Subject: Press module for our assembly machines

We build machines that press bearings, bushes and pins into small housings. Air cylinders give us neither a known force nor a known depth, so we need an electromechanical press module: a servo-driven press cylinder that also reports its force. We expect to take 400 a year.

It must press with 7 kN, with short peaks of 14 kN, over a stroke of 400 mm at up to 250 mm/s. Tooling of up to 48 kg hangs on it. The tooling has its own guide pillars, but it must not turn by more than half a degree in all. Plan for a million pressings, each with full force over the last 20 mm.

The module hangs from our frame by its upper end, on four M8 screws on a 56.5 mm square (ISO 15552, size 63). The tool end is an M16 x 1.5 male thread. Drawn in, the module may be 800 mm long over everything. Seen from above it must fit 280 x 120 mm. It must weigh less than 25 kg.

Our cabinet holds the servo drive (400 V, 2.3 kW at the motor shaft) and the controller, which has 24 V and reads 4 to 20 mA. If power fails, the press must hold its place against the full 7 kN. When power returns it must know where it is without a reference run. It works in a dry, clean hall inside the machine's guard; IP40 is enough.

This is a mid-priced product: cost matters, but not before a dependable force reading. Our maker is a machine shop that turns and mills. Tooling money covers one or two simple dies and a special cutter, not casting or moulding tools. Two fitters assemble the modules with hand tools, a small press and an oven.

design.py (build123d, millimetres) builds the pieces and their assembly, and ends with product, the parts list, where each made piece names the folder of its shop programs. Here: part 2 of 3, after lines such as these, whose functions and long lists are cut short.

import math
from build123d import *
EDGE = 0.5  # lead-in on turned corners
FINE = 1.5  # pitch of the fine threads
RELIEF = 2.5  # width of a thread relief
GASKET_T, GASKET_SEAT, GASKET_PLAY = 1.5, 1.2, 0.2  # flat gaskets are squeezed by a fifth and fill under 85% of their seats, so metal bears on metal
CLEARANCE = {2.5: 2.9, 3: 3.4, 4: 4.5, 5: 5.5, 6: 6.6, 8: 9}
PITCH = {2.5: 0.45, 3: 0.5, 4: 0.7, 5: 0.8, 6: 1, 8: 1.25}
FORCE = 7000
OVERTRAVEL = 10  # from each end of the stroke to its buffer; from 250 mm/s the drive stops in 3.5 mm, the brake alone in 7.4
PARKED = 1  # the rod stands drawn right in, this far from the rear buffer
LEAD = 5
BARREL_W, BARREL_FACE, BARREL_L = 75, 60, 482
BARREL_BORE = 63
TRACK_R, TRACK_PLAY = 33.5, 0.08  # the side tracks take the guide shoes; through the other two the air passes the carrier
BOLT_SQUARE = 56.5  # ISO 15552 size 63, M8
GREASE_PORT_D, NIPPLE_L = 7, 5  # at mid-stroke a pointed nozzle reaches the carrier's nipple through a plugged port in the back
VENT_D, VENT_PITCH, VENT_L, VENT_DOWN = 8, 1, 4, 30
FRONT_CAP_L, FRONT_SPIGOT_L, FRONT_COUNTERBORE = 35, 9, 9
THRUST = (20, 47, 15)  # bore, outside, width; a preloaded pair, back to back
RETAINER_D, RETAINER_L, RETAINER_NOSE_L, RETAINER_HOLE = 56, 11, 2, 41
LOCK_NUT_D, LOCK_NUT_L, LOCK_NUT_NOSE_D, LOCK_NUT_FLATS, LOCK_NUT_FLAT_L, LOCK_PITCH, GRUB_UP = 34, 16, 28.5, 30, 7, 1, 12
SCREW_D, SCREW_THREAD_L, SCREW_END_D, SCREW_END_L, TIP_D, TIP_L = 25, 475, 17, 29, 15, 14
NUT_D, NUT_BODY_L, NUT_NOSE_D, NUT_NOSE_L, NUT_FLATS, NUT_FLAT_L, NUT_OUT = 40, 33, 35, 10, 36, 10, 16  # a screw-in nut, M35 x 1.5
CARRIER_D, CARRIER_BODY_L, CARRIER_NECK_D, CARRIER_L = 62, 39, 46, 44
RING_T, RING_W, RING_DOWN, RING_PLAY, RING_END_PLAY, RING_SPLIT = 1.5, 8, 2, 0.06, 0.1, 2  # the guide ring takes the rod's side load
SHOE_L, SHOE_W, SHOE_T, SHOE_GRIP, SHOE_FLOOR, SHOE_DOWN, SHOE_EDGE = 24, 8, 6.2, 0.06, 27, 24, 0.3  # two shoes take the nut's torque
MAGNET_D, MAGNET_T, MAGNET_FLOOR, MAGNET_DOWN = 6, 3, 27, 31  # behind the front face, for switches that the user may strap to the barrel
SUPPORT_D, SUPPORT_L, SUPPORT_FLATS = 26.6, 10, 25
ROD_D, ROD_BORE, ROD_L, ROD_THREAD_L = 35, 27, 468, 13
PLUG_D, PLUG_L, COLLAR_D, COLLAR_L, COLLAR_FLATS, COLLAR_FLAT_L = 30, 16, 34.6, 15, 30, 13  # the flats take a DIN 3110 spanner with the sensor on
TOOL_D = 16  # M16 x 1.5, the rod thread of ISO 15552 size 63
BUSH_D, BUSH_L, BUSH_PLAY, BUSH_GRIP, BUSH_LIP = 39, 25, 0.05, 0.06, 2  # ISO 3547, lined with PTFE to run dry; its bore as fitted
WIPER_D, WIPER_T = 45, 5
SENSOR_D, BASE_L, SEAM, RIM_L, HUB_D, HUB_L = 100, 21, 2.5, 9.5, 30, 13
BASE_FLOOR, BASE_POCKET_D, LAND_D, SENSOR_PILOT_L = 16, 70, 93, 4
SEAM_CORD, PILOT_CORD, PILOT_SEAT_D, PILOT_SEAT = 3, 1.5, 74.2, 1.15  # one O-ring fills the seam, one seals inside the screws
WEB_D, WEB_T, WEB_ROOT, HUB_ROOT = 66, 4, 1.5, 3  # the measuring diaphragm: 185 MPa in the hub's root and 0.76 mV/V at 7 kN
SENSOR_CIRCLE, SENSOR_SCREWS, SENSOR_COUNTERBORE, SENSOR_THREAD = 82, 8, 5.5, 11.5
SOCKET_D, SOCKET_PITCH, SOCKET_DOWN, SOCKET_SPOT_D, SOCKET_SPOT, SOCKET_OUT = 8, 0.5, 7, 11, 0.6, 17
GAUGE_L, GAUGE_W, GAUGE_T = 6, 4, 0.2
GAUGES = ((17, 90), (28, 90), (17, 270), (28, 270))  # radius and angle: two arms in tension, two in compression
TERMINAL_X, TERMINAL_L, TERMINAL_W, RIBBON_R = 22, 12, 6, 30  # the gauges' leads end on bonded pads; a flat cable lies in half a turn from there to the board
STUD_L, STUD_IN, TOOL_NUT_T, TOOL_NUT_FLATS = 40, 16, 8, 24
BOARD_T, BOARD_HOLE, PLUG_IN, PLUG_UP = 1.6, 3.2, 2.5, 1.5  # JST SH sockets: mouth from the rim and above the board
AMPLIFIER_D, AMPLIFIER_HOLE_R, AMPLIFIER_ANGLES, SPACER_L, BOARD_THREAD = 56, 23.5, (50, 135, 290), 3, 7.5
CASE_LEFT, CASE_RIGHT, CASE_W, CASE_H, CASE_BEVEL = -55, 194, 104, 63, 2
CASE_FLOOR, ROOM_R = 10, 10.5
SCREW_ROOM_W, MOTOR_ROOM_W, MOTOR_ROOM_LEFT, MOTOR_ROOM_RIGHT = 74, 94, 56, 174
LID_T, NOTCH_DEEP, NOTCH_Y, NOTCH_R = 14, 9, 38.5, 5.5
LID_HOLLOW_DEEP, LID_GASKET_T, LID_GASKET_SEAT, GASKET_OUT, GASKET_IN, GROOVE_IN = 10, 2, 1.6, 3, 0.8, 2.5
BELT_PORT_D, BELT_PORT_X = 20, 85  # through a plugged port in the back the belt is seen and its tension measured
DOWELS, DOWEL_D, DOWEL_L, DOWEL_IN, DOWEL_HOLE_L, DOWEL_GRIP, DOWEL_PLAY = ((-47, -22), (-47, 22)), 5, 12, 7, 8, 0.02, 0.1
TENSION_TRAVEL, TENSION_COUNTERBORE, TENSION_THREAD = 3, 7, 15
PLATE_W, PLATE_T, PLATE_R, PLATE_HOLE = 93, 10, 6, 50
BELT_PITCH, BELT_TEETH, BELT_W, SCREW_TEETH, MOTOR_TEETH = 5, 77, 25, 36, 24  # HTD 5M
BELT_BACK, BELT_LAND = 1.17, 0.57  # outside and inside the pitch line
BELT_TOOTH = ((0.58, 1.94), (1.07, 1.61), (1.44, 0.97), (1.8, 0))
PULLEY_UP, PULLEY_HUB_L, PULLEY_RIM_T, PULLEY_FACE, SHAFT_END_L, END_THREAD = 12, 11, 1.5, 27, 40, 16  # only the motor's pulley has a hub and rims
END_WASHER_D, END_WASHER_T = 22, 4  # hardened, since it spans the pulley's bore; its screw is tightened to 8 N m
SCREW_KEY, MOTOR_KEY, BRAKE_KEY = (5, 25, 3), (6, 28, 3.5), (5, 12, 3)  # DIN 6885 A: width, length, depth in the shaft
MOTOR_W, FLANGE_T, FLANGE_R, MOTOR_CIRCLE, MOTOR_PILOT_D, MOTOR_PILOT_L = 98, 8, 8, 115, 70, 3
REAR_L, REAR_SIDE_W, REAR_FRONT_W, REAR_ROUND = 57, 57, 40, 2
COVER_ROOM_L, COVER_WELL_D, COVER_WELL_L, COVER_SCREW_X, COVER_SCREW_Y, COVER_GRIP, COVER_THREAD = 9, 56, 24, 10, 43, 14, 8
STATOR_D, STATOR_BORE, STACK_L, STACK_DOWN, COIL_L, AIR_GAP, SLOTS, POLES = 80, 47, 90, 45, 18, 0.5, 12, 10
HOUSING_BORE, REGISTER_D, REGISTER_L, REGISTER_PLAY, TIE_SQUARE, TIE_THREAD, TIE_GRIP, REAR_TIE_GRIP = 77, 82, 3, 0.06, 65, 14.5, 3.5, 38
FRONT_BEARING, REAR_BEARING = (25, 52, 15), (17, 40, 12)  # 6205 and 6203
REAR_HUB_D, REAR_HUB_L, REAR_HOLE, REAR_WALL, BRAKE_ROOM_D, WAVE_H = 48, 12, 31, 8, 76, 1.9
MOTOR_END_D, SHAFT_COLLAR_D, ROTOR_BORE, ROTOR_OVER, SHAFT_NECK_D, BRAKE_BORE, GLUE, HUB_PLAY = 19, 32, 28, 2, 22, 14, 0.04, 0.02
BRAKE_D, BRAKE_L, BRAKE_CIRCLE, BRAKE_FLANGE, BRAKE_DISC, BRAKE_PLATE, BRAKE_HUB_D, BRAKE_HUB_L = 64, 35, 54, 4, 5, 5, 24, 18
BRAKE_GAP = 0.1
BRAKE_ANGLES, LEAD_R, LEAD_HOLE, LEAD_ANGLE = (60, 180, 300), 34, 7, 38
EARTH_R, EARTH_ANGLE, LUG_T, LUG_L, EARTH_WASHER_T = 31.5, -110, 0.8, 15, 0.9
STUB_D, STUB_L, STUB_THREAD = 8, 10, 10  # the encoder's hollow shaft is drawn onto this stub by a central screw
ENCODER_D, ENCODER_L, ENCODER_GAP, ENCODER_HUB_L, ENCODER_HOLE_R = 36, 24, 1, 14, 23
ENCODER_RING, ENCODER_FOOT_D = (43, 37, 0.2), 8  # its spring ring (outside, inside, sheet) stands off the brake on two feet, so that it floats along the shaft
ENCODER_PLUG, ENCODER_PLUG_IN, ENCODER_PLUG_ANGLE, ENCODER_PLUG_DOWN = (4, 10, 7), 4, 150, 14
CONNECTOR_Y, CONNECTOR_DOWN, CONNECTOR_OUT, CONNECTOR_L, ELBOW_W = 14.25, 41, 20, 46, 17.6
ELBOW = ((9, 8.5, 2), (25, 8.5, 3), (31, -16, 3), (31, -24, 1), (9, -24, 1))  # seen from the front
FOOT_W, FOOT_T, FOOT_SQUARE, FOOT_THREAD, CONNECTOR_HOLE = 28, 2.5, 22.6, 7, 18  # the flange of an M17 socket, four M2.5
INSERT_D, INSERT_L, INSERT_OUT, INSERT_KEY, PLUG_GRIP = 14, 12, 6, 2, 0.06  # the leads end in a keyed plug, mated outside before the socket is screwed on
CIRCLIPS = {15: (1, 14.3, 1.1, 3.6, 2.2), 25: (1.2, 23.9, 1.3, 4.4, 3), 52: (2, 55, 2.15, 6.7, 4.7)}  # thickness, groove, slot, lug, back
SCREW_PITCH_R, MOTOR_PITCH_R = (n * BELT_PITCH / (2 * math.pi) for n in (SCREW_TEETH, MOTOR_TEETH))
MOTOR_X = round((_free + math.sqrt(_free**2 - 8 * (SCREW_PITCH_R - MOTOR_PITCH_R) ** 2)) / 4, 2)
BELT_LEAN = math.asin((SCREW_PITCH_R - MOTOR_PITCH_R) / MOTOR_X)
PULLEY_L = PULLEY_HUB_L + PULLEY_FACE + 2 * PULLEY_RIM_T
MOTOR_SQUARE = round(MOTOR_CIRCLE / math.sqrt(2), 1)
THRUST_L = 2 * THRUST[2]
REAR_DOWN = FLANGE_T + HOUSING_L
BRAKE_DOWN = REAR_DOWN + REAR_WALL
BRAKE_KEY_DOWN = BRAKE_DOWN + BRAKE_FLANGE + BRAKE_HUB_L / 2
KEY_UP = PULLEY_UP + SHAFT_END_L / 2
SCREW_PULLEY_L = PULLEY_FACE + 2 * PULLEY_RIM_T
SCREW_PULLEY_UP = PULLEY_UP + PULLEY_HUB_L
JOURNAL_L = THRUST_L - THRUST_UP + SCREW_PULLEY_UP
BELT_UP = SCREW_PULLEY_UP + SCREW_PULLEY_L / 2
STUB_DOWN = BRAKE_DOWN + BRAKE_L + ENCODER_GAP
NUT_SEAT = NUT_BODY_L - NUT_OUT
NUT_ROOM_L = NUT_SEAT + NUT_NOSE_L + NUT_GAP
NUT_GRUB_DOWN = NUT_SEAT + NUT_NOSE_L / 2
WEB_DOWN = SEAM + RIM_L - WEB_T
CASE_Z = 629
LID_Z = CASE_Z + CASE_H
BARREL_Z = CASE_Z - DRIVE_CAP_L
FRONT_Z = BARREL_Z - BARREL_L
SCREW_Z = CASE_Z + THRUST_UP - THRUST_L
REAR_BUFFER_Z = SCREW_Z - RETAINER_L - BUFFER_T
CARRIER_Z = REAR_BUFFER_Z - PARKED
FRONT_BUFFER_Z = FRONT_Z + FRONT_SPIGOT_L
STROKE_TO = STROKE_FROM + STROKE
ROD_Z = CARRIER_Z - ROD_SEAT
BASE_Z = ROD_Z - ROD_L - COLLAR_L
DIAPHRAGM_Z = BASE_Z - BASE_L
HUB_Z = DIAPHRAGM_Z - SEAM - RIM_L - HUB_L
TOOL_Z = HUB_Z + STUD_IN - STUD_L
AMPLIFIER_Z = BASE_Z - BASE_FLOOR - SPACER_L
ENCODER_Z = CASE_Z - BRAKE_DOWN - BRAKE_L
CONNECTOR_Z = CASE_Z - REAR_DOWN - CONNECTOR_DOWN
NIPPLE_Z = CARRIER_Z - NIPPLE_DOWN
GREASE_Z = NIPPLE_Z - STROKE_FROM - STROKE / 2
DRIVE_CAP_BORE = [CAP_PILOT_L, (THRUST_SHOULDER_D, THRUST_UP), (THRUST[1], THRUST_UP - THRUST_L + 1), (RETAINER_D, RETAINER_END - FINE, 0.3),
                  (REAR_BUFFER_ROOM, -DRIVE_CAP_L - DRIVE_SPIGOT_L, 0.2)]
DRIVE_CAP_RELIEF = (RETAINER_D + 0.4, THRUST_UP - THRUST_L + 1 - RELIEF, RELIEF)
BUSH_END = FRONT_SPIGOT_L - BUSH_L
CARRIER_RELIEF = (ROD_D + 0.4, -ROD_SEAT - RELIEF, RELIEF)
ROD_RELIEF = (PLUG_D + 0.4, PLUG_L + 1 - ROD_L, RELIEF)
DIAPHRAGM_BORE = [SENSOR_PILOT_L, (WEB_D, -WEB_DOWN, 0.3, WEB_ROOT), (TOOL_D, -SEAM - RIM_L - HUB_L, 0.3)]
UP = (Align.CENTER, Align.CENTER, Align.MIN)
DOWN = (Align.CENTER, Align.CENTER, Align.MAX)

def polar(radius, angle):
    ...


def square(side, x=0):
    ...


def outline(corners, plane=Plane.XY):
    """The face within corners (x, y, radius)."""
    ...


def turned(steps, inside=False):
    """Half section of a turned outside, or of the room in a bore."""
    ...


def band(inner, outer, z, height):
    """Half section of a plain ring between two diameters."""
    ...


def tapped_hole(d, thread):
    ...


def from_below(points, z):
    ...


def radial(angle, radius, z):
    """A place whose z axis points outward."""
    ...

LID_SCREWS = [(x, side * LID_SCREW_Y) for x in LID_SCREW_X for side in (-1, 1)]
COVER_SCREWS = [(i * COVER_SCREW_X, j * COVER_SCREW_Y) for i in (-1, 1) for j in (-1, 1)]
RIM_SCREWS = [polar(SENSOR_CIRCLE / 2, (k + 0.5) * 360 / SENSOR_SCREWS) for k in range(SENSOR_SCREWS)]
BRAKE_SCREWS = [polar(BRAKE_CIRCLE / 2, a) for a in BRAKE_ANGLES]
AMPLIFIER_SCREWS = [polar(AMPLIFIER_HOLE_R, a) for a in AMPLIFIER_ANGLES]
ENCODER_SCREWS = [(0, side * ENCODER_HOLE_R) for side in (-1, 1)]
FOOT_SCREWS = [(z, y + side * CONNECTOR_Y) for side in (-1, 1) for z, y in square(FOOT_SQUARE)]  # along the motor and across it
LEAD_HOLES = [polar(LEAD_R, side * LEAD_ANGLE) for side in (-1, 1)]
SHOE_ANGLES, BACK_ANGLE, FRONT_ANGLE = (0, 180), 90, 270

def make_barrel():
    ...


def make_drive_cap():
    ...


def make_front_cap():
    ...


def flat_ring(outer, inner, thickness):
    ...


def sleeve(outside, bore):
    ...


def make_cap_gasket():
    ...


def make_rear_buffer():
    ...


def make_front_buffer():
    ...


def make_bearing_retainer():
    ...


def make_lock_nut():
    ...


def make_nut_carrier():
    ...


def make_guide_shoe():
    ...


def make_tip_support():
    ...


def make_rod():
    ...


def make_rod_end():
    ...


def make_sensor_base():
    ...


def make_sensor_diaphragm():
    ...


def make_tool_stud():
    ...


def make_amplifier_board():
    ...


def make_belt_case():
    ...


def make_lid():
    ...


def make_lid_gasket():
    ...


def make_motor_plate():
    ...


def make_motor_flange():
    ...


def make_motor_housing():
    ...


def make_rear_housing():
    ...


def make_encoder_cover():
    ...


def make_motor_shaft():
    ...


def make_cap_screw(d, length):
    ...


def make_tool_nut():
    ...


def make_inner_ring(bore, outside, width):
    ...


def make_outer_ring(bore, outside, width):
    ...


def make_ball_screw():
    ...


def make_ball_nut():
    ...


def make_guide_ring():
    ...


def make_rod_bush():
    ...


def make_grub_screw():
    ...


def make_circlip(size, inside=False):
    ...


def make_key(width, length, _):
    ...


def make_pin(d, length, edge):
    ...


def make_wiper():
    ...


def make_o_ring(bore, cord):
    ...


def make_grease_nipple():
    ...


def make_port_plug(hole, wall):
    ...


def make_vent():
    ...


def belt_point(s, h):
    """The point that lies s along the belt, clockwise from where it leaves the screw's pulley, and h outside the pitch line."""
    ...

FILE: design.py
def make_belt():
    half = [(u, -BELT_LAND - depth) for u, depth in BELT_TOOTH]
    teeth = [belt_point((k + 0.5) * BELT_PITCH + u, h) for k in range(BELT_TEETH) for u, h in [(-u, h) for u, h in half[::-1]] + half]
    large, small = SCREW_PITCH_R + BELT_BACK, MOTOR_PITCH_R + BELT_BACK
    (x1, y1), (x2, y2) = belt_point(0, BELT_BACK), belt_point(MOTOR_X * math.cos(BELT_LEAN), BELT_BACK)
    with BuildPart() as belt:
        with BuildSketch():
            with BuildLine():
                Line((x1, y1), (x2, y2))
                ThreePointArc((x2, y2), (MOTOR_X + small, 0), (x2, -y2))
                Line((x2, -y2), (x1, -y1))
                ThreePointArc((x1, -y1), (-large, 0), (x1, y1))
            make_face()
            Polygon(*teeth[::-1], align=None, mode=Mode.SUBTRACT)
        extrude(amount=BELT_W / 2, both=True)
    return belt.part


def make_pulley(teeth, bore, key, phase, rims):
    """phase: the angle of a groove from the keyway."""
    tip = teeth * BELT_PITCH / (2 * math.pi) - BELT_LAND
    width, _, depth = key
    length = PULLEY_L if rims else SCREW_PULLEY_L
    with BuildPart() as pulley:
        with BuildSketch(Plane.XY.offset(length - SCREW_PULLEY_L)):
            Circle(tip)
            with PolarLocations(tip, teeth, start_angle=phase):
                add(outline([(0.3, 1.9, 0), (-2.16, 1.5, 1.3), (-2.16, -1.5, 1.3), (0.3, -1.9, 0)]), mode=Mode.SUBTRACT)
        extrude(amount=SCREW_PULLEY_L)
        if rims:
            with Locations((0, 0, PULLEY_HUB_L), (0, 0, PULLEY_L - PULLEY_RIM_T)):
                Cylinder(tip + 2.5, PULLEY_RIM_T, align=UP)
            Cylinder(bore / 2 + 6, PULLEY_HUB_L, align=UP)
        revolve(turned([length, (bore, 0, 0.3)], inside=True), Axis.Z, mode=Mode.SUBTRACT)
        Box(bore / 2 + width - depth + 0.3, width + 0.02, length, align=(Align.MIN, Align.CENTER, Align.MIN), mode=Mode.SUBTRACT)
    return pulley.part


def make_stator():
    with BuildPart() as stack:
        revolve(turned([0, (STATOR_D, -STACK_L)]), Axis.Z)
        Hole(STATOR_BORE / 2)
        with PolarLocations(STATOR_BORE / 2, SLOTS):
            Box(3, 2, STACK_L, align=DOWN, mode=Mode.SUBTRACT)
    return stack.part


def make_windings():
    outer, inner = HOUSING_BORE - 2, STATOR_BORE + 4
    with BuildPart() as windings:
        for z in (0, -STACK_L - COIL_L):
            revolve(band(inner, outer, z, COIL_L), Axis.Z)
        rims = windings.edges().filter_by(GeomType.CIRCLE).group_by(Axis.Z)
        chamfer(rims[0] + rims[-1], 1.5)
        with Locations((0, 0, COIL_L), (0, 0, -STACK_L - COIL_L)), PolarLocations((outer + inner) / 4, SLOTS, start_angle=180 / SLOTS):
            Box(outer - inner, 1, 1.5 * COIL_L, mode=Mode.SUBTRACT)
    return windings.part


def make_rotor():
    length, outer = STACK_L + 2 * ROTOR_OVER, STATOR_BORE / 2 - AIR_GAP
    with BuildPart() as rotor:
        Cylinder(outer, length, align=DOWN)
        revolve(turned([0, (ROTOR_BORE, -length)], inside=True), Axis.Z, mode=Mode.SUBTRACT)
        with PolarLocations(outer, POLES):
            Box(6, 1, length, align=DOWN, mode=Mode.SUBTRACT)
    return rotor.part


def make_wave_washer():
    sheet, outer, inner = 0.5, 39.6, 33.2
    wave = (WAVE_H - sheet) / 2
    rims = [Edge.make_spline([(*polar(d / 2, a), wave + wave * math.cos(math.radians(3 * a))) for a in range(0, 360, 10)], periodic=True) for d in (inner, outer)]
    with BuildPart() as washer:
        extrude(Face.make_surface_from_curves(*rims), amount=sheet, dir=(0, 0, 1))
    return washer.part


def make_brake_body():
    """Steel flange, spacer sleeves and coil body; its back is tapped for the feet of the encoder's spring ring."""
    coil = BRAKE_FLANGE + BRAKE_DISC + 2 * BRAKE_GAP + BRAKE_PLATE
    with BuildPart() as body:
        Cylinder(BRAKE_D / 2, BRAKE_FLANGE, align=DOWN)
        revolve(turned([-coil, (BRAKE_D, -BRAKE_L)]), Axis.Z)
        with Locations(*BRAKE_SCREWS):
            Cylinder(3.5, coil + 1, align=DOWN)
            Hole(CLEARANCE[4] / 2)
        Hole(BRAKE_HUB_D / 2 + 0.5)
        with Locations(*from_below(ENCODER_SCREWS, -BRAKE_L)):
            add(tapped_hole(3, BOARD_THREAD), mode=Mode.SUBTRACT)
    return body.part


def make_brake_plate():
    with BuildPart() as plate:
        with BuildSketch(Plane.XY.offset(-BRAKE_FLANGE - BRAKE_DISC - 2 * BRAKE_GAP)):
            Circle(BRAKE_D / 2)
            Circle(BRAKE_HUB_D / 2 + 0.5, mode=Mode.SUBTRACT)
            with Locations(*BRAKE_SCREWS):
                Circle(3.55, mode=Mode.SUBTRACT)
        extrude(amount=-BRAKE_PLATE)
    return plate.part


def make_brake_disc():
    width, _, depth = BRAKE_KEY
    with BuildPart() as disc:
        with Locations((0, 0, -BRAKE_FLANGE - BRAKE_GAP)):
            Cylinder(BRAKE_CIRCLE / 2 - 4.5, BRAKE_DISC, align=DOWN)
        with Locations((0, 0, -BRAKE_FLANGE)):
            Cylinder(BRAKE_HUB_D / 2, BRAKE_HUB_L, align=DOWN)
        revolve(turned([-BRAKE_FLANGE, (BRAKE_BORE, -BRAKE_FLANGE - BRAKE_HUB_L)], inside=True), Axis.Z, mode=Mode.SUBTRACT)
        Box(BRAKE_BORE / 2 + width - depth + 0.3, width + 0.02, BRAKE_L, align=(Align.MIN, Align.CENTER, Align.MAX), mode=Mode.SUBTRACT)
    return disc.part


def make_encoder_body():
    """Its shaft carries it. A spring ring, fast to it a quarter turn from the feet, keeps it from turning."""
    outer, inner, sheet = ENCODER_RING
    with BuildPart() as body:
        revolve(turned([-ENCODER_GAP, (ENCODER_D, -ENCODER_GAP - ENCODER_L)]), Axis.Z)
        with BuildSketch(Plane.XY.offset(-ENCODER_GAP)):
            Circle(outer / 2)
            Circle(inner / 2, mode=Mode.SUBTRACT)
            Rectangle((outer + inner) / 2, ENCODER_FOOT_D)
        extrude(amount=sheet)
        with Locations(*ENCODER_SCREWS):
            Cylinder(ENCODER_FOOT_D / 2, ENCODER_GAP, align=DOWN)
            Hole(CLEARANCE[3] / 2)
        Hole(BRAKE_BORE / 2 + 0.3)
        with Locations(radial(ENCODER_PLUG_ANGLE, ENCODER_D / 2 - ENCODER_PLUG_IN, -ENCODER_PLUG_DOWN)):
            add(make_encoder_plug(0), mode=Mode.SUBTRACT)
    return body.part


def make_encoder_shaft():
    return sleeve([0, (BRAKE_BORE, -ENCODER_HUB_L, 0.3)], [0, (STUB_D, -STUB_L - EDGE, 0.3), (CLEARANCE[3], -ENCODER_HUB_L, 0.1)])


def make_encoder_plug(grip=PLUG_GRIP):
    high, wide, long = ENCODER_PLUG
    with BuildPart(mode=Mode.PRIVATE) as plug:
        Box(high, wide + grip, long, align=UP)
        chamfer(plug.edges().filter_by(Axis.Z).group_by(Axis.X)[0], 1)  # the key
    return plug.part


def make_connector_plug():
    with BuildPart(mode=Mode.PRIVATE) as plug:
        revolve(turned([INSERT_L, (INSERT_D + PLUG_GRIP, 0)]), Axis.Z)
        with Locations((INSERT_D / 2, 0)):
            Box(INSERT_KEY, INSERT_KEY, INSERT_L, align=UP, mode=Mode.SUBTRACT)
    return plug.part


def make_motor_connector(contacts):
    """An angled M17 socket on a flange. The flange faces -x, the mouth points down."""
    with BuildPart() as connector:
        with BuildSketch(Plane.YZ):
            RectangleRounded(FOOT_W, FOOT_W, 2.5)
            with Locations(*square(FOOT_SQUARE)):
                Circle(CLEARANCE[2.5] / 2, mode=Mode.SUBTRACT)
        extrude(amount=FOOT_T)
        with Locations(radial(0, 0, 0)):
            Cylinder(8, ELBOW[0][0] + 1, align=UP)
        extrude(outline(ELBOW, Plane.XZ), ELBOW_W / 2, both=True)
        with Locations((CONNECTOR_OUT, 0, 0)):
            add(sleeve([-22, (17, -36), (15.5, -CONNECTOR_L)], [-22, (1, 12 - CONNECTOR_L, 0.1), (13, -CONNECTOR_L)]))
            with Locations((0, 0, -22)):
                Cylinder(1, CONNECTOR_L - 34, align=DOWN)
            with Locations((0, 0, 12 - CONNECTOR_L)), PolarLocations(4.5, contacts):
                Cylinder(0.5, 8, align=DOWN)
        with Locations(radial(0, 0, 0)):
            Cylinder(INSERT_D / 2, INSERT_L - INSERT_OUT, align=UP, mode=Mode.SUBTRACT)
            with Locations((INSERT_D / 2, 0)):
                Box(INSERT_KEY - 0.1, INSERT_KEY - 0.1, INSERT_L - INSERT_OUT, align=UP)
    return connector.part


def make_sensor_socket():
    with BuildPart() as socket:
        revolve(turned([SOCKET_OUT, (SOCKET_D, 7), (10, 0), (SOCKET_D, -8)]), Axis.Z)
        with Locations((0, 0, SOCKET_OUT)):
            Hole(2.9, 7)
        with Locations((0, 0, SOCKET_OUT - 7)), PolarLocations(1.75, 4, start_angle=45):
            Cylinder(0.5, 6, align=UP)
    return socket.part


def make_earth_lug():
    with BuildPart() as lug:
        with BuildSketch():
            Circle(4)
            Rectangle(LUG_L - 4, 3, align=(Align.MIN, Align.CENTER))
            Circle(2.15, mode=Mode.SUBTRACT)
        extrude(amount=LUG_T)
        with BuildSketch(Plane.YZ.offset(LUG_L)), Locations((0, 1.9)):  # crimp barrel
            Circle(1.85)
            Circle(0.95, mode=Mode.SUBTRACT)
        extrude(amount=-7)
    return lug.part


def make_foil(length, width):
    with BuildPart() as foil:
        Box(length, width, GAUGE_T, align=UP)
    return foil.part


if __name__ == "__main__":
    SCREW_SIZES = {"Case screw": (8, 65), "Front cap screw": (8, 45), "Motor screw": (6, 30), "Lid screw, thread lock": (6, 35), "Pulley screw, thread lock": (6, 16),
                   "Tension screw, thread lock": (5, 35), "Sensor screw, thread lock": (5, 16), "Flange screw": (4, 16), "Earth screw": (4, 8), "Rear housing screw": (4, 50),
                   "Brake screw, thread lock": (4, 45), "Cover screw": (3, 20), "Amplifier screw, thread lock": (3, 10), "Encoder screw, thread lock": (3, 6),
                   "Encoder shaft screw, thread lock": (3, 12), "Connector screw": (2.5, 8)}
    screw = {name: make_cap_screw(*size) for name, size in SCREW_SIZES.items()}
    motor = Pos(MOTOR_X, 0, CASE_Z)
    over = Rot(180, 0, 0)
    thrust_inner, thrust_outer = make_inner_ring(*THRUST), make_outer_ring(*THRUST)
    cap_gasket, shoe, grub, gauge = make_cap_gasket(), make_guide_shoe(), make_grub_screw(), make_foil(GAUGE_L, GAUGE_W)
    dowel, connector_plug = make_pin(DOWEL_D, DOWEL_L, EDGE), make_connector_plug()
    end_washer, spacer = flat_ring(END_WASHER_D, CLEARANCE[6], END_WASHER_T), flat_ring(6, BOARD_HOLE, SPACER_L)
    lead_sleeve = sleeve([REGISTER_L + 1, (LEAD_HOLE + 0.2, -REAR_WALL, 0.3)], [REGISTER_L + 1, (LEAD_HOLE - 1.4, -REAR_WALL, 0.2)])
    leave = 90 - math.degrees(BELT_LEAN)
    screw_phase = leave + 180 / SCREW_TEETH
    motor_phase = leave - math.degrees((BELT_PITCH / 2 - MOTOR_X * math.cos(BELT_LEAN)) / MOTOR_PITCH_R)
    earth = motor * Pos(*polar(EARTH_R, EARTH_ANGLE), REGISTER_L - REAR_DOWN)
    pulley_top = CASE_Z + PULLEY_UP + PULLEY_L
    foot_x = MOTOR_X + MOTOR_W / 2

    assembly = Compound(children=[
        Pos(0, 0, LID_Z) * make_lid(),  # Lid-1
        Pos(0, 0, LID_Z + LID_GASKET_SEAT - LID_GASKET_T) * make_lid_gasket(),  # Lid gasket-1
        *[Pos(x, y, LID_Z + LID_T - NOTCH_DEEP) * screw["Lid screw, thread lock"] for x, y in LID_SCREWS],  # Lid screw, thread lock
        *[Pos(x, y, LID_Z - DOWEL_IN) * dowel for x, y in DOWELS],  # Dowel
        Pos(0, 0, CASE_Z) * make_belt_case(),  # Belt case-1
        Pos(BELT_PORT_X, 0) * radial(BACK_ANGLE, CASE_W / 2, CASE_Z + BELT_UP) * make_port_plug(BELT_PORT_D, (CASE_W - MOTOR_ROOM_W) / 2),  # Belt port plug-1
        *[Pos(x, y, CASE_Z + CASE_FLOOR) * screw["Case screw"] for x, y in square(BOLT_SQUARE)],  # Case screw
        Pos(0, 0, CASE_Z) * make_drive_cap(),  # Drive cap-1
        *[Pos(0, 0, SCREW_Z + k * THRUST[2]) * thrust_outer for k in (1, 0)],  # Screw bearing outer ring
        *[Pos(0, 0, SCREW_Z + k * THRUST[2]) * thrust_inner for k in (1, 0)],  # Screw bearing inner ring
        Pos(0, 0, SCREW_Z) * make_bearing_retainer(),  # Bearing retainer-1
        Pos(0, 0, REAR_BUFFER_Z) * make_rear_buffer(),  # Rear buffer-1
        *[Pos(0, 0, z) * cap_gasket for z in (BARREL_Z + GASKET_SEAT - GASKET_T, FRONT_Z - GASKET_SEAT)],  # Cap gasket
        Pos(0, 0, BARREL_Z) * make_barrel(),  # Barrel-1
        radial(BACK_ANGLE, BARREL_W / 2, GREASE_Z) * make_port_plug(GREASE_PORT_D, BARREL_W / 2 - TRACK_R),  # Grease port plug-1
        radial(BACK_ANGLE, BARREL_W / 2, BARREL_Z - VENT_DOWN) * make_vent(),  # Vent-1
        Pos(0, 0, FRONT_Z) * make_front_cap(),  # Front cap-1
        *[at * screw["Front cap screw"] for at in from_below(square(BOLT_SQUARE), FRONT_Z - FRONT_CAP_L + FRONT_COUNTERBORE)],  # Front cap screw
        Pos(0, 0, FRONT_BUFFER_Z) * make_front_buffer(),  # Front buffer-1
        Pos(0, 0, FRONT_BUFFER_Z) * make_rod_bush(),  # Rod bush-1
        Pos(0, 0, FRONT_Z + BUSH_END - BUSH_LIP) * make_wiper(),  # Wiper-1

        Pos(0, 0, SCREW_Z) * make_ball_screw(),  # Ball screw-1
        Pos(0, 0, SCREW_Z + THRUST_L) * make_lock_nut(),  # Lock nut-1
        *[radial(a, THRUST[0] / 2, SCREW_Z + THRUST_L + GRUB_UP) * grub for a in (0, 180)],  # Lock nut set screw
        Pos(0, 0, SCREW_Z - SCREW_THREAD_L) * make_tip_support(),  # Tip support-1
        Pos(0, 0, SCREW_Z - SCREW_THREAD_L - SUPPORT_L - CIRCLIPS[TIP_D][0]) * make_circlip(TIP_D),  # Tip circlip-1
        radial(0, SCREW_END_D / 2 - SCREW_KEY[2], SCREW_Z + JOURNAL_L + SCREW_END_L / 2) * make_key(*SCREW_KEY),  # Screw key-1
        Pos(0, 0, CASE_Z + SCREW_PULLEY_UP) * make_pulley(SCREW_TEETH, SCREW_END_D, SCREW_KEY, screw_phase, rims=False),  # Screw pulley-1
        Pos(MOTOR_X, 0, CASE_Z + PULLEY_UP) * make_pulley(MOTOR_TEETH, MOTOR_END_D, MOTOR_KEY, motor_phase, rims=True),  # Motor pulley-1
        *[Pos(x, 0, pulley_top) * end_washer for x in (0, MOTOR_X)],  # Pulley washer
        *[Pos(x, 0, pulley_top + END_WASHER_T) * screw["Pulley screw, thread lock"] for x in (0, MOTOR_X)],  # Pulley screw, thread lock
        Pos(0, 0, CASE_Z + BELT_UP) * make_belt(),  # Belt-1
        motor * Pos(0, 0, CASE_FLOOR) * make_motor_plate(),  # Motor plate-1
        radial(0, CASE_RIGHT - TENSION_COUNTERBORE, CASE_Z + CASE_FLOOR + PLATE_T / 2) * screw["Tension screw, thread lock"],  # Tension screw, thread lock-1
        *[motor * at * screw["Motor screw"] for at in from_below(square(MOTOR_SQUARE), -FLANGE_T)],  # Motor screw

        Pos(0, 0, CARRIER_Z + NUT_OUT) * make_ball_nut(),  # Ball nut-1
        Pos(0, 0, CARRIER_Z) * make_nut_carrier(),  # Nut carrier-1
        radial(FRONT_ANGLE, NUT_NOSE_D / 2, CARRIER_Z - NUT_GRUB_DOWN) * grub,  # Ball nut set screw-1
        radial(BACK_ANGLE, CARRIER_D / 2 - EDGE, NIPPLE_Z) * make_grease_nipple(),  # Grease nipple-1
        Pos(0, 0, CARRIER_Z - RING_DOWN - RING_END_PLAY / 2) * make_guide_ring(),  # Guide ring-1
        *[radial(a, SHOE_FLOOR, CARRIER_Z - SHOE_DOWN) * shoe for a in SHOE_ANGLES],  # Guide shoe
        radial(FRONT_ANGLE, MAGNET_FLOOR, CARRIER_Z - MAGNET_DOWN) * make_pin(MAGNET_D, MAGNET_T, 0.15),  # Switch magnet-1
        Pos(0, 0, ROD_Z) * make_rod(),  # Rod-1
        Pos(0, 0, ROD_Z - ROD_L) * make_rod_end(),  # Rod end-1

        Pos(0, 0, BASE_Z) * make_sensor_base(),  # Sensor base-1
        radial(0, SENSOR_D / 2 - SOCKET_SPOT, BASE_Z - SOCKET_DOWN) * make_sensor_socket(),  # Sensor connector-1
        *[Pos(x, y, AMPLIFIER_Z) * spacer for x, y in AMPLIFIER_SCREWS],  # Amplifier spacer
        Pos(0, 0, AMPLIFIER_Z) * over * make_amplifier_board(),  # Amplifier board-1
        *[at * screw["Amplifier screw, thread lock"] for at in from_below(AMPLIFIER_SCREWS, AMPLIFIER_Z - BOARD_T)],  # Amplifier screw, thread lock
        Pos(0, 0, DIAPHRAGM_Z - SEAM / 2) * make_o_ring(LAND_D, SEAM_CORD),  # Sensor O-ring-1
        Pos(0, 0, DIAPHRAGM_Z + PILOT_SEAT / 2) * make_o_ring(BASE_POCKET_D, PILOT_CORD),  # Pilot O-ring-1
        Pos(0, 0, DIAPHRAGM_Z) * make_sensor_diaphragm(),  # Sensor diaphragm-1
        *[Rot(0, 0, a) * Pos(r, 0, DIAPHRAGM_Z - WEB_DOWN) * gauge for r, a in GAUGES],  # Strain gauge
        Pos(TERMINAL_X, 0, DIAPHRAGM_Z - WEB_DOWN) * make_foil(TERMINAL_W, TERMINAL_L),  # Gauge terminal-1
        *[at * screw["Sensor screw, thread lock"] for at in from_below(RIM_SCREWS, HUB_Z + HUB_L + SENSOR_COUNTERBORE)],  # Sensor screw, thread lock
        Pos(0, 0, TOOL_Z) * make_tool_stud(),  # Tool stud-1
        Pos(0, 0, HUB_Z - TOOL_NUT_T) * make_tool_nut(),  # Tool nut-1

        motor * make_motor_flange(),  # Motor flange-1
        *[motor * Pos(x, y, TIE_GRIP - FLANGE_T) * screw["Flange screw"] for x, y in square(TIE_SQUARE)],  # Flange screw
        motor * Pos(0, 0, -FRONT_BEARING[2]) * make_outer_ring(*FRONT_BEARING),  # Front bearing outer ring-1
        motor * Pos(0, 0, -FRONT_BEARING[2]) * make_inner_ring(*FRONT_BEARING),  # Front bearing inner ring-1
        motor * Pos(0, 0, -FRONT_BEARING[2] - CIRCLIPS[52][0]) * make_circlip(52, inside=True),  # Bore circlip-1
        motor * make_circlip(25),  # Shaft circlip-1
        motor * make_motor_shaft(),  # Motor shaft-1
        motor * radial(0, MOTOR_END_D / 2 - MOTOR_KEY[2], KEY_UP) * make_key(*MOTOR_KEY),  # Motor key-1
        motor * Pos(0, 0, ROTOR_OVER - STACK_DOWN) * make_rotor(),  # Motor rotor-1
        motor * Pos(0, 0, -STACK_DOWN) * make_stator(),  # Motor stator-1
        motor * Pos(0, 0, -STACK_DOWN) * make_windings(),  # Motor windings-1
        motor * Pos(0, 0, -FLANGE_T) * make_motor_housing(),  # Motor housing-1
        motor * Pos(0, 0, -REAR_DOWN) * make_outer_ring(*REAR_BEARING),  # Rear bearing outer ring-1
        motor * Pos(0, 0, -REAR_DOWN) * make_inner_ring(*REAR_BEARING),  # Rear bearing inner ring-1
        motor * Pos(0, 0, -REAR_DOWN - WAVE_H) * make_wave_washer(),  # Wave washer-1
        motor * Pos(0, 0, -REAR_DOWN) * make_rear_housing(),  # Rear housing-1
        earth * make_earth_lug(),  # Earth terminal-1
        earth * Pos(0, 0, LUG_T) * flat_ring(7.6, 4.1, EARTH_WASHER_T),  # Earth washer-1
        earth * Pos(0, 0, LUG_T + EARTH_WASHER_T) * screw["Earth screw"],  # Earth screw-1
        *[motor * Pos(x, y, -REAR_DOWN) * lead_sleeve for x, y in LEAD_HOLES],  # Lead sleeve
        *[motor * at * screw["Rear housing screw"] for at in from_below(square(TIE_SQUARE), -REAR_DOWN - REAR_TIE_GRIP)],  # Rear housing screw
        motor * radial(0, BRAKE_BORE / 2 - BRAKE_KEY[2], -BRAKE_KEY_DOWN) * make_key(*BRAKE_KEY),  # Brake key-1
        motor * Pos(0, 0, -BRAKE_DOWN) * make_brake_body(),  # Brake body-1
        motor * Pos(0, 0, -BRAKE_DOWN) * make_brake_plate(),  # Brake plate-1
        motor * Pos(0, 0, -BRAKE_DOWN) * make_brake_disc(),  # Brake disc-1
        *[motor * at * screw["Brake screw, thread lock"] for at in from_below(BRAKE_SCREWS, -BRAKE_DOWN - BRAKE_L)],  # Brake screw, thread lock
        Pos(MOTOR_X, 0, ENCODER_Z) * make_encoder_body(),  # Encoder body-1
        motor * Pos(0, 0, -STUB_DOWN) * make_encoder_shaft(),  # Encoder shaft-1
        motor * Pos(0, 0, -STUB_DOWN - ENCODER_HUB_L) * over * screw["Encoder shaft screw, thread lock"],  # Encoder shaft screw, thread lock-1
        *[Pos(MOTOR_X, 0) * at * screw["Encoder screw, thread lock"] for at in from_below(ENCODER_SCREWS, ENCODER_Z - ENCODER_GAP)],  # Encoder screw, thread lock
        Pos(MOTOR_X, 0) * radial(ENCODER_PLUG_ANGLE, ENCODER_D / 2 - ENCODER_PLUG_IN, ENCODER_Z - ENCODER_PLUG_DOWN) * make_encoder_plug(),  # Encoder plug-1
        Pos(foot_x, -CONNECTOR_Y, CONNECTOR_Z) * make_motor_connector(6),  # Power connector-1
        Pos(foot_x, CONNECTOR_Y, CONNECTOR_Z) * make_motor_connector(12),  # Signal connector-1
        Pos(0, -CONNECTOR_Y) * radial(0, foot_x - INSERT_OUT, CONNECTOR_Z) * connector_plug,  # Power plug-1
        Pos(0, CONNECTOR_Y) * radial(0, foot_x - INSERT_OUT, CONNECTOR_Z) * connector_plug,  # Signal plug-1
        *[Pos(0, y) * radial(0, foot_x + FOOT_T, CONNECTOR_Z + z) * screw["Connector screw"] for z, y in FOOT_SCREWS],  # Connector screw
        motor * Pos(0, 0, -REAR_DOWN - REAR_L) * make_encoder_cover(),  # Encoder cover-1
        *[motor * at * screw["Cover screw"] for at in from_below(COVER_SCREWS, -REAR_DOWN - REAR_L - COVER_GRIP)],  # Cover screw
    ])

    def copies(name, count):
        return [f"{name}-{k + 1}" for k in range(count)]

    def thread(male, d, pitch, start, end):
        ends = [list(p) if isinstance(p, tuple) else [0, 0, p] for p in (start, end)]
        return {"male": male, "d": d, "pitch": pitch, "from": ends[0], "to": ends[1]}

    def made(name, material, finish, *threads):
        return {name: {"folder": name.lower().replace(" ", "_"), "material": material, "finish": finish, **({"threads": list(threads)} if threads else {})}}

    def bought(name, what, material, finish, grams, *threads, **more):
        return {name: {"bought": what, "material": material, "finish": finish, "grams": grams, **({"threads": list(threads)} if threads else {}), **more}}

    def put(names, way, travel, **more):
        return {"put": [names] if isinstance(names, str) else names, "from": list(way), "travel": travel, **more}

    def limits(datum, *features):
        return {"general": "ISO 2768-mK", "datums": [datum], "features": list(features)}

    def fit(d, z, size, ra=0.8):
        """A bore or a seat about the piece's axis."""
        return {"at": [*polar(d / 2, 135), z], "size": size, "ra": ra}

    def outward(angle):
        return (*polar(1, angle), 0)

    ABOVE, BELOW, RIGHT, LEFT, BACK, FRONT = (0, 0, 1), (0, 0, -1), (1, 0, 0), (-1, 0, 0), (0, 1, 0), (0, -1, 0)
    ALUMINIUM, STEEL, ALLOY = "aluminium 6061-T6", "steel C45", "alloy steel 42CrMo4"
    GREY, MOTOR_BLACK = "#b9babd paint", "#333335 paint"
    BALL_SCREW = f"ball screw and nut {SCREW_D} x {LEAD}, thread {SCREW_THREAD_L} long, screw-in nut {NUT_D} x {NUT_BODY_L + NUT_NOSE_L}, 15 kN"
    SCREW_BEARING = "angular contact ball bearing 20 x 47 x 15, 60 degrees, sealed, 21 kN axial"
    MOTOR = "frameless servo motor 80 x 90, bore 28, 6 N m, 18 N m peak, 4500 rpm, 400 V, with thermistor"
    BRAKE = f"spring-applied servo holding brake 4 N m, 24 V, 12 W, bore {BRAKE_BORE}, {BRAKE_D} x {BRAKE_L}, flange"
    ENCODER = f"multi-turn absolute motor encoder {ENCODER_D} x {ENCODER_L}, hollow shaft {STUB_D}, 4096 turns by gears, 7 to 12 V, RS-485, 115 C"
    SET_SCREW = ("set screw with brass tip M4 x 6, socket 2", "steel, 45H", "black steel", 0.35, thread(True, 4, PITCH[4], 0.9, 6))
    screw_end = JOURNAL_L + SCREW_END_L

    # Supplies, all from the cabinet, whose stop circuit brakes the motor, then takes its torque away and drops the brake:
    #   400 V three-phase from the servo drive, 6 A lasting, its peak held to 8.5 A: power connector and plug, three leads, motor windings; earth to the rear housing
    #   24 V 0.5 A from the drive's brake output, which has the varistor: power connector and plug, two leads, brake coil
    #   9 V 0.1 A from the drive's encoder input: signal connector and plug, flat cable, encoder plug, encoder, which answers with sine, cosine and absolute place
    #   thermistor input of the drive: signal connector and plug, twin lead, thermistor in the windings
    #   24 V 0.05 A from the controller: sensor connector, flat cable, amplifier board, which feeds the bridge with 5 V and answers with 4 to 20 mA
    # The encoder keeps the rod's place without power, so the limits hold from power-up; its zero is written through the signal connector with the motor closed.
    # The motor's leads lie in loops behind the brake, long enough to draw both plugs out of the housing.
    def cable(body, d, finish, x, *points):
        return {"d": d, "finish": finish, "through": [[body, [x + p[0], p[1], p[2]], list(way)] for p, way in points]}

    def around(radius, angle, z, way):
        return (*polar(radius, angle), z), outward(angle + 90 * way)

    cups = MOTOR_W / 2 - INSERT_OUT  # where the leads leave the plugs
    lug_x, lug_y, lug_z = *polar(EARTH_R, EARTH_ANGLE), CASE_Z - REAR_DOWN + REGISTER_L + 1.9
    coil_z, loop_z = CASE_Z - STACK_DOWN - STACK_L - COIL_L, ENCODER_Z - ENCODER_PLUG_DOWN

    def winding_lead(d, finish, side, out, along, *end):
        """out and along: its place in the bundle."""
        radius, angle, y = LEAD_R + out, side * (LEAD_ANGLE + 1.7 * along), side * (CONNECTOR_Y - 2 - along)
        return cable("frame", d, finish, MOTOR_X, ((cups, y, CONNECTOR_Z - out), LEFT), ((radius - 3, y, CONNECTOR_Z - 11), BELOW),
                     around(radius - 2, side * LEAD_ANGLE, loop_z - 4 - along, side), ((*polar(radius - 0.5, angle + side * 14), CONNECTOR_Z - 10), ABOVE),
                     ((*polar(radius + 1, angle + side * 10), CONNECTOR_Z + 4), ABOVE), ((*polar(radius, angle), CASE_Z - BRAKE_DOWN - 1), ABOVE),
                     ((*polar(radius, angle), lug_z - 1), ABOVE), *(end or [((*polar(radius - 1, angle), coil_z), ABOVE)]))

    def brake_lead(finish, k):
        y = -CONNECTOR_Y - 3 - k
        return cable("frame", 1.2, finish, MOTOR_X, ((cups, y, CONNECTOR_Z + 3), LEFT), ((*polar(LEAD_R + k, -30), ENCODER_Z - 2), BELOW),
                     *[around(23 + k, a, loop_z + 6, -1) for a in range(-60, -301, -60)], ((*polar(25 + k, -335), ENCODER_Z), ABOVE))

    def gauge_lead(radius, side, k, pad):
        z = DIAPHRAGM_Z - WEB_DOWN + GAUGE_T + 0.2
        return cable("rod", 0.4, "red plastic" if k > 0 else "white plastic", 0, ((GAUGE_W / 2, side * (radius + k), z), (1, 0, 0.05)),
                     ((TERMINAL_X + pad, side * TERMINAL_L / 2, z), (0, -side, -0.05)))

    socket_z, ribbon_z = AMPLIFIER_Z - BOARD_T - PLUG_UP, DIAPHRAGM_Z - WEB_DOWN + 2.5
    cables = [
        *[winding_lead(1.8, colour, -1, out, along) for colour, out, along in (("brown plastic", 1, -1), ("black plastic", -1, -1), ("grey plastic", 1, 1))],  # U, V, W
        winding_lead(1.8, "green and yellow plastic", -1, -1, 1, around(LEAD_R - 1, -LEAD_ANGLE - 14, lug_z + 6, -1), ((lug_x + LUG_L, lug_y, lug_z), LEFT)),  # earth
        winding_lead(1.5, "white plastic", 1, 0, 0),  # thermistor
        brake_lead("red plastic", 0.7), brake_lead("blue plastic", -0.7),
        cable("frame", 1.2, "grey plastic", MOTOR_X, ((cups, CONNECTOR_Y + 3, CONNECTOR_Z + 2), LEFT), ((*polar(LEAD_R, 30), ENCODER_Z - 2), BELOW), around(28, 55, loop_z + 2, 1),
              around(28, 95, loop_z, 1), around(30, ENCODER_PLUG_ANGLE - 18, loop_z, 1),
              ((*polar(ENCODER_D / 2 - ENCODER_PLUG_IN + ENCODER_PLUG[2], ENCODER_PLUG_ANGLE), loop_z), outward(ENCODER_PLUG_ANGLE + 180))),  # encoder, eight ways
        cable("rod", 1.2, "grey plastic", 0, ((SENSOR_D / 2 - SOCKET_SPOT - 8, 0, BASE_Z - SOCKET_DOWN), LEFT), ((WEB_D / 2 - 1.8, 0, BASE_Z - BASE_FLOOR), BELOW),
              ((AMPLIFIER_D / 2 - PLUG_IN, 0, socket_z), LEFT)),  # supply, force signal and calibration, four ways
        cable("rod", 0.8, "grey plastic", 0, ((TERMINAL_X + TERMINAL_W / 2, 0, ribbon_z - 1.9), (1, 0.4, 0.2)), *[around(RIBBON_R, a, ribbon_z, 1) for a in (25, 70, 115)],
              around(RIBBON_R + 1.5, 165, socket_z - 1, 1), ((PLUG_IN - AMPLIFIER_D / 2, 0, socket_z), RIGHT)),  # bridge, eight ways; it lets the sensor open by 80 mm
        *[gauge_lead(radius, 1 if angle < 180 else -1, k, 3 * (n % 2) - 1.5 + 0.7 * k) for n, (radius, angle) in enumerate(GAUGES) for k in (-1, 1)],
    ]

    product = {
        "name": "Electromechanical press module, 7 kN servo cylinder",
        "yearly": 400,
        "pieces": {
            **made("Lid", ALUMINIUM, GREY),
            **made("Lid gasket", "rubber NBR", "black rubber"),
            **made("Belt case", ALUMINIUM, GREY),
            **made("Motor plate", ALUMINIUM, "aluminium"),
            **made("Drive cap", ALUMINIUM, GREY, thread(False, RETAINER_D, FINE, DRIVE_CAP_RELIEF[1], DRIVE_CAP_BORE[-2][1])),
            **made("Bearing retainer", STEEL, "blackened steel", thread(True, RETAINER_D, FINE, -RETAINER_NOSE_L, -RETAINER_L)),
            **made("Rear buffer", "rubber NBR", "black rubber"),
            **made("Cap gasket", "rubber NBR", "black rubber"),
            **made("Barrel", "aluminium 6063-T6", "anodised aluminium"),
            **made("Front cap", ALUMINIUM, GREY),
            **made("Front buffer", "rubber NBR", "black rubber"),
            **made("Lock nut", STEEL, "blackened steel", thread(False, THRUST[0], LOCK_PITCH, 0, LOCK_NUT_L)),
            **made("Tip support", "acetal (POM)", "white plastic"),
            **made("Nut carrier", "aluminium 7075-T6", "aluminium", thread(False, NUT_NOSE_D, FINE, -NUT_SEAT, RELIEF - NUT_ROOM_L), thread(False, ROD_D, FINE, CARRIER_RELIEF[1], -CARRIER_L)),
            **made("Guide shoe", "acetal (POM)", "white plastic"),
            **made("Rod", "stainless steel 304", "polished stainless steel", thread(True, ROD_D, FINE, 0, -ROD_THREAD_L), thread(False, PLUG_D, FINE, ROD_RELIEF[1], -ROD_L)),
            **made("Rod end", ALLOY, "nickel", thread(True, PLUG_D, FINE, RELIEF, PLUG_L), thread(True, TOOL_D, FINE, -COLLAR_L - RELIEF, -COLLAR_L - BASE_FLOOR)),
            **made("Sensor base", ALLOY, "grey steel", thread(False, TOOL_D, FINE, 0, -BASE_FLOOR)),
            **made("Sensor diaphragm", ALLOY, "grey steel", thread(False, TOOL_D, FINE, -WEB_DOWN, DIAPHRAGM_BORE[-1][1])),
            **made("Tool stud", ALLOY, "grey steel", thread(True, TOOL_D, FINE, 0, STUD_L)),
            **made("Amplifier board", "FR4", "green"),
            **made("Motor flange", ALUMINIUM, MOTOR_BLACK),
            **made("Motor housing", "aluminium 6063-T6", MOTOR_BLACK),
            **made("Rear housing", ALUMINIUM, MOTOR_BLACK),
            **made("Encoder cover", ALUMINIUM, MOTOR_BLACK),
            **made("Motor shaft", ALLOY, "bright steel"),
            **{name: {"bought": f"ISO4762 M{d}x{length}"} for name, (d, length) in SCREW_SIZES.items()},
            "Dowel": {"bought": f"ISO2338 {DOWEL_D}x{DOWEL_L}"},
            "Tool nut": {"bought": f"ISO4035 M{TOOL_D}x{FINE}"},
            "Sensor O-ring": {"bought": f"ORING {LAND_D}x{SEAM_CORD}"},
            "Pilot O-ring": {"bought": f"ORING {BASE_POCKET_D}x{PILOT_CORD}"},
            "Switch magnet": {"bought": f"MAGNET {MAGNET_D}x{MAGNET_T}"},
            "Front bearing outer ring": {"bought": "BEARING 6205"}, "Front bearing inner ring": {"bought": "BEARING 6205"},
            "Rear bearing outer ring": {"bought": "BEARING 6203"}, "Rear bearing inner ring": {"bought": "BEARING 6203"},
            **bought("Screw bearing outer ring", SCREW_BEARING, "bearing steel", "bright steel", 95),
            **bought("Screw bearing inner ring", SCREW_BEARING, "bearing steel", "bright steel", 35),
            **bought("Ball screw", BALL_SCREW, "bearing steel", "bright steel", 1850, thread(True, SCREW_D, LEAD, 0, -SCREW_THREAD_L),
                     thread(True, THRUST[0], LOCK_PITCH, THRUST_L - 1, JOURNAL_L), thread(False, 6, 1, screw_end, screw_end - END_THREAD)),
            **bought("Ball nut", BALL_SCREW, "bearing steel", "grey steel", 230, thread(False, SCREW_D, LEAD, 0, -NUT_BODY_L - NUT_NOSE_L),
                     thread(True, NUT_NOSE_D, FINE, -NUT_BODY_L - RELIEF, -NUT_BODY_L - NUT_NOSE_L)),
            **bought("Lock nut set screw", *SET_SCREW), **bought("Ball nut set screw", *SET_SCREW),
            **bought("Guide ring", f"split piston guide ring {BARREL_BORE} x {RING_W} x {RING_T}, PTFE with bronze", "PTFE", "#6b5638 plastic", 7, flexible=True),
            **bought("Rod bush", f"wrapped composite bush {ROD_D} x {BUSH_D} x {BUSH_L}, ISO 3547, PTFE lined, runs dry", "mild steel strip with sintered bronze and PTFE lining", "tin", 44),
            **bought("Tip circlip", "shaft circlip DIN 471 15 x 1, groove 14.3 x 1.1", "spring steel", "blackened spring steel", 0.7, flexible=True),
            **bought("Shaft circlip", "shaft circlip DIN 471 25 x 1.2, groove 23.9 x 1.3", "spring steel", "blackened spring steel", 1.9, flexible=True),
            **bought("Bore circlip", "bore circlip DIN 472 52 x 2, groove 55 x 2.15", "spring steel", "blackened spring steel", 8.2, flexible=True),
            **{k: v for name, (w, length, _) in (("Screw key", SCREW_KEY), ("Motor key", MOTOR_KEY), ("Brake key", BRAKE_KEY))
               for k, v in bought(name, f"parallel key DIN6885 A {w} x {w} x {length}, steel C45", STEEL, "bright steel", round(w * w * length * 0.0075, 1)).items()},
            **bought("Screw pulley", f"timing pulley HTD 5M, {SCREW_TEETH} teeth, 25 mm belt, no flanges, bore {SCREW_END_D}, keyway", "aluminium 6061", "aluminium", 165),
            **bought("Motor pulley", f"timing pulley HTD 5M, {MOTOR_TEETH} teeth, 25 mm belt, bore {MOTOR_END_D}, keyway", "steel", "blackened steel", 210),
            **bought("Pulley washer", f"hardened shaft end washer {CLEARANCE[6]} x {END_WASHER_D} x {END_WASHER_T}, 45 HRC", "hardened steel", "blackened steel", 10.9),
            **bought("Belt", f"timing belt HTD 5M, 5 mm pitch, {BELT_W} wide, endless, {BELT_TEETH * BELT_PITCH} long, {BELT_TEETH} teeth", "rubber", "black rubber", 33, flexible=True),
            **bought("Wiper", f"rod wiper seal {ROD_D} x {WIPER_D} x {WIPER_T}, NBR, cased for an open bore", "rubber NBR", "black rubber", 4),
            **bought("Grease nipple", f"flush funnel grease nipple M6 x 1, slotted, {NIPPLE_L} long", "zinc steel", "zinc steel", 0.9, thread(True, 6, 1, -NIPPLE_L, 0)),
            **bought("Grease port plug", f"rubber blanking plug for a {GREASE_PORT_D} mm hole", "rubber NBR", "black rubber", 0.3),
            **bought("Belt port plug", f"rubber blanking plug for a {BELT_PORT_D} mm hole", "rubber NBR", "black rubber", 2.4),
            **bought("Vent", "sintered bronze vent plug M8 x 1", "bronze", "bronze", 4, thread(True, VENT_D, VENT_PITCH, -VENT_L, 0)),
            **bought("Sensor connector", "M8 male panel socket, 4 pins, inlet for the 24 V supply and outlet of the force signal", "brass, nickel plated", "nickel", 7, thread(True, SOCKET_D, SOCKET_PITCH, -8, 0)),
            **bought("Amplifier spacer", "aluminium round spacer M3 x 3, plain, outside 6", "aluminium", "aluminium", 0.16),
            **bought("Strain gauge", "foil strain gauge 350 ohm, 3 mm grid", "constantan on polyimide", "#c8862a plastic", 0.01),
            **bought("Gauge terminal", "bondable solder terminal, eight pads", "copper on polyimide", "#c8862a plastic", 0.03),
            **bought("Motor stator", MOTOR, "laminated silicon steel", "steel", 2100),
            **bought("Motor windings", MOTOR, "copper, potted", "copper", 450),
            **bought("Motor rotor", MOTOR, "steel ring with neodymium magnets", "nickel", 730),
            **bought("Wave washer", "wave spring washer for bearing 6203, 39.6 x 33.2 x 0.5, 3 high when free, 70 N as fitted", "spring steel", "bright steel", 1.4, flexible=True),
            **bought("Brake body", BRAKE, "mild steel S235", "zinc steel", 430, *[thread(False, 3, PITCH[3], (x, y, -BRAKE_L), (x, y, BOARD_THREAD - BRAKE_L)) for x, y in ENCODER_SCREWS]),
            **bought("Brake plate", BRAKE, "mild steel S235", "grey steel", 100),
            **bought("Brake disc", BRAKE, "steel hub, aluminium disc with linings", "black linings", 55),
            **bought("Earth terminal", "crimp ring terminal M4 for 1 mm2 wire", "copper, tinned", "tin", 0.7),
            **bought("Earth washer", "spring lock washer M4, DIN 127 B, 4.1 x 7.6 x 0.9", "zinc steel", "zinc steel", 0.19),
            **bought("Lead sleeve", "silicone insulating sleeve, bore 5.6, 12 long", "silicone", "white silicone", 0.22),
            **bought("Encoder body", ENCODER, "aluminium", "aluminium", 55), **bought("Encoder shaft", ENCODER, "stainless steel", "bright steel", 12),
            **bought("Encoder plug", "keyed crimp plug, 8 ways, 1.25 mm pitch", "PA6", "white plastic", 0.3),
            **bought("Power connector", "angled circular connector M17, 6 pins, flange, 630 V, 20 A", "zinc", "#4c4c4e paint", 60),
            **bought("Signal connector", "angled circular connector M17, 12 pins, flange, 60 V, 3 A", "zinc", "#4c4c4e paint", 60),
            **bought("Power plug", "keyed crimp plug for an M17 socket, 6 ways, 630 V, 20 A", "PA6", "black plastic", 4),
            **bought("Signal plug", "keyed crimp plug for an M17 socket, 12 ways, 60 V, 3 A", "PA6", "black plastic", 4),
        },
        "bodies": {
            "frame": ["Lid-1"],
            "rod": ["Ball nut-1", "Ball nut set screw-1", "Grease nipple-1", "Nut carrier-1", "Guide ring-1", *copies("Guide shoe", 2), "Switch magnet-1", "Rod-1", "Rod end-1", "Sensor base-1", "Sensor connector-1",
                    *copies("Amplifier spacer", 3), "Amplifier board-1", *copies("Amplifier screw, thread lock", 3), "Sensor O-ring-1", "Pilot O-ring-1", "Sensor diaphragm-1", *copies("Strain gauge", 4),
                    "Gauge terminal-1", *copies("Sensor screw, thread lock", SENSOR_SCREWS), "Tool stud-1", "Tool nut-1"],
            "screw": ["Ball screw-1", *copies("Screw bearing inner ring", 2), "Lock nut-1", *copies("Lock nut set screw", 2), "Tip support-1", "Tip circlip-1", "Screw key-1",
                      "Screw pulley-1", "Pulley washer-1", "Pulley screw, thread lock-1"],
            "rotor": ["Motor shaft-1", "Motor rotor-1", "Front bearing inner ring-1", "Rear bearing inner ring-1", "Shaft circlip-1", "Motor key-1", "Motor pulley-1",
                      "Pulley washer-2", "Pulley screw, thread lock-2", "Brake key-1", "Brake disc-1", "Encoder shaft-1", "Encoder shaft screw, thread lock-1"],
        },
        "joins": [
            *[[name, "Rear housing-1", "press"] for name in copies("Lead sleeve", len(LEAD_HOLES))],
            ["Grease port plug-1", "Barrel-1", "press"], ["Belt port plug-1", "Belt case-1", "press"],
            *[[name, "Belt case-1", "press"] for name in copies("Dowel", 2)],
            *[[name, "Nut carrier-1", "press"] for name in copies("Guide shoe", 2)],
            *[[name, "Sensor diaphragm-1", "glue"] for name in (*copies("Strain gauge", 4), "Gauge terminal-1")],
            ["Rod bush-1", "Front cap-1", "press"], ["Wiper-1", "Front cap-1", "press"], ["Tip support-1", "Ball screw-1", "press"],
            ["Rear buffer-1", "Bearing retainer-1", "glue"], ["Front buffer-1", "Front cap-1", "glue"], ["Switch magnet-1", "Nut carrier-1", "glue"],
            ["Motor stator-1", "Motor housing-1", "press"], ["Motor rotor-1", "Motor shaft-1", "glue"],
            ["Front bearing inner ring-1", "Motor shaft-1", "press"], ["Rear bearing inner ring-1", "Motor shaft-1", "press"],
            ["Encoder plug-1", "Encoder body-1", "press"], ["Power plug-1", "Power connector-1", "press"], ["Signal plug-1", "Signal connector-1", "press"],
        ],
        "joints": [
            {"name": "stroke", "type": "slide", "on": "frame", "moves": "rod", "at": [0, 0, FRONT_Z], "axis": [0, 0, -1], "range": [-PARKED, STROKE_TO + OVERTRAVEL]},
            {"name": "screw", "type": "hinge", "on": "frame", "moves": "screw", "at": [0, 0, SCREW_Z + THRUST[2]], "axis": [0, 0, 1]},
            {"name": "motor", "type": "hinge", "on": "frame", "moves": "rotor", "at": [MOTOR_X, 0, CASE_Z - STACK_DOWN], "axis": [0, 0, 1]},
        ],
        "stops": [{"joint": "stroke", "at": -PARKED, "between": ["Nut carrier-1", "Rear buffer-1"]},
                  {"joint": "stroke", "at": STROKE_TO + OVERTRAVEL, "between": ["Nut carrier-1", "Front buffer-1"]}],
        "couples": [{"follows": "screw", "drive": "stroke", "ratio": 360 / LEAD, "between": ["Ball screw-1", "Ball nut-1"], "unit": True},
                    {"follows": "motor", "drive": "screw", "between": ["Motor pulley-1", "Screw pulley-1"], "belt": "Belt-1"}],
        "drives": [{"joint": "stroke", "by": ["Motor stator-1", "Motor rotor-1"], "rated": FORCE, "peak": 2 * FORCE, "speed": 250, "brake": True}],
        "tools": [{"on": "Tool stud-1", "at": [0, 0, TOOL_Z], "payload_kg": 48}],
        "cables": cables,
        "order": [
            {"put": ["Drive cap-1"]},
            put(["Screw bearing outer ring-1", "Screw bearing inner ring-1"], BELOW, 45),
            put(["Screw bearing outer ring-2", "Screw bearing inner ring-2"], BELOW, 30),
            put("Bearing retainer-1", BELOW, 15), put("Rear buffer-1", BELOW, 10), put("Cap gasket-1", BELOW, 15),
            {"group": "spindle", "steps": [
                {"put": ["Ball screw-1", "Ball nut-1"]}, put("Nut carrier-1", BELOW, 480), put("Ball nut set screw-1", FRONT, 16), put("Grease nipple-1", BACK, 10),
                put("Guide ring-1", ABOVE, 110), *[put(name, outward(a), 10) for name, a in zip(copies("Guide shoe", 2), SHOE_ANGLES)], put("Switch magnet-1", FRONT, 10),
                put("Tip support-1", BELOW, 20), put("Tip circlip-1", BELOW, 8), put("Rod-1", BELOW, 445), put("Rod end-1", BELOW, 20)]},
            put("@spindle", BELOW, 105),
            put("Lock nut-1", ABOVE, 60), put("Lock nut set screw-1", RIGHT, 10), put("Lock nut set screw-2", LEFT, 10),
            put("Barrel-1", BELOW, 550), put(["Grease port plug-1", "Vent-1"], BACK, 10),
            put("Belt case-1", ABOVE, 60), put(copies("Case screw", 4), ABOVE, 70),
            {"group": "nose", "steps": [
                {"put": ["Front cap-1"]}, put("Rod bush-1", ABOVE, 35), put("Wiper-1", BELOW, 15), put("Front buffer-1", ABOVE, 15), put("Cap gasket-2", ABOVE, 15)]},
            put("@nose", BELOW, 70), put(copies("Front cap screw", 4), BELOW, 50),
            {"group": "motor", "steps": [
                {"put": ["Motor flange-1"]},
                put(["Front bearing outer ring-1", "Front bearing inner ring-1"], BELOW, 25), put("Bore circlip-1", BELOW, 10),
                {"group": "rotor", "steps": [
                    {"put": ["Motor shaft-1"]}, put("Motor rotor-1", BELOW, 190), put(["Rear bearing outer ring-1", "Rear bearing inner ring-1"], BELOW, 70),
                    put("Brake key-1", RIGHT, 8)]},
                put("@rotor", BELOW, 80), put("Shaft circlip-1", ABOVE, 55), put("Motor key-1", RIGHT, 8),
                {"group": "stator", "steps": [{"put": ["Motor housing-1"]}, put(["Motor stator-1", "Motor windings-1"], ABOVE, 150)]},
                put("@stator", BELOW, 230), put(copies("Flange screw", 4), ABOVE, 20),
                {"group": "rear end", "steps": [{"put": ["Rear housing-1"]}, put("Wave washer-1", ABOVE, 20), put(copies("Lead sleeve", len(LEAD_HOLES)), ABOVE, 20),
                                                put("Earth terminal-1", ABOVE, 15), put("Earth washer-1", ABOVE, 15), put("Earth screw-1", ABOVE, 20)]},
                put("@rear end", BELOW, 75), put(copies("Rear housing screw", 4), BELOW, 75),
                put(["Brake body-1", "Brake plate-1", "Brake disc-1"], BELOW, 55), put(copies("Brake screw, thread lock", 3), BELOW, 60),
                put(["Encoder body-1", "Encoder shaft-1"], BELOW, 20), put("Encoder shaft screw, thread lock-1", BELOW, 25), put(copies("Encoder screw, thread lock", 2), BELOW, 30),
                *[step for name in ("Power", "Signal") for step in (
                    {"group": f"{name.lower()} socket", "steps": [{"put": [f"{name} connector-1"]}, put(f"{name} plug-1", LEFT, 10)]}, put(f"@{name.lower()} socket", RIGHT, 15))],
                put(copies("Connector screw", len(FOOT_SCREWS)), RIGHT, 40), put("Encoder plug-1", outward(ENCODER_PLUG_ANGLE), 8),
                put("Encoder cover-1", BELOW, 15), put(copies("Cover screw", 4), BELOW, 50)]},
            put("Motor plate-1", ABOVE, 60), put("@motor", BELOW, 60), put(copies("Motor screw", 4), BELOW, 35),
            put("Motor pulley-1", ABOVE, 55), put("Screw key-1", RIGHT, 8), {"put": ["Belt-1"], "in_place": "wound"}, put("Screw pulley-1", ABOVE, 45),
            put(copies("Pulley washer", 2), ABOVE, 15), put(copies("Pulley screw, thread lock", 2), ABOVE, 25), put("Tension screw, thread lock-1", RIGHT, 45),
            put(copies("Dowel", 2), ABOVE, 10), put("Lid gasket-1", ABOVE, 10), put("Lid-1", ABOVE, 15), put(copies("Lid screw, thread lock", 6), ABOVE, 50), put("Belt port plug-1", BACK, 10),
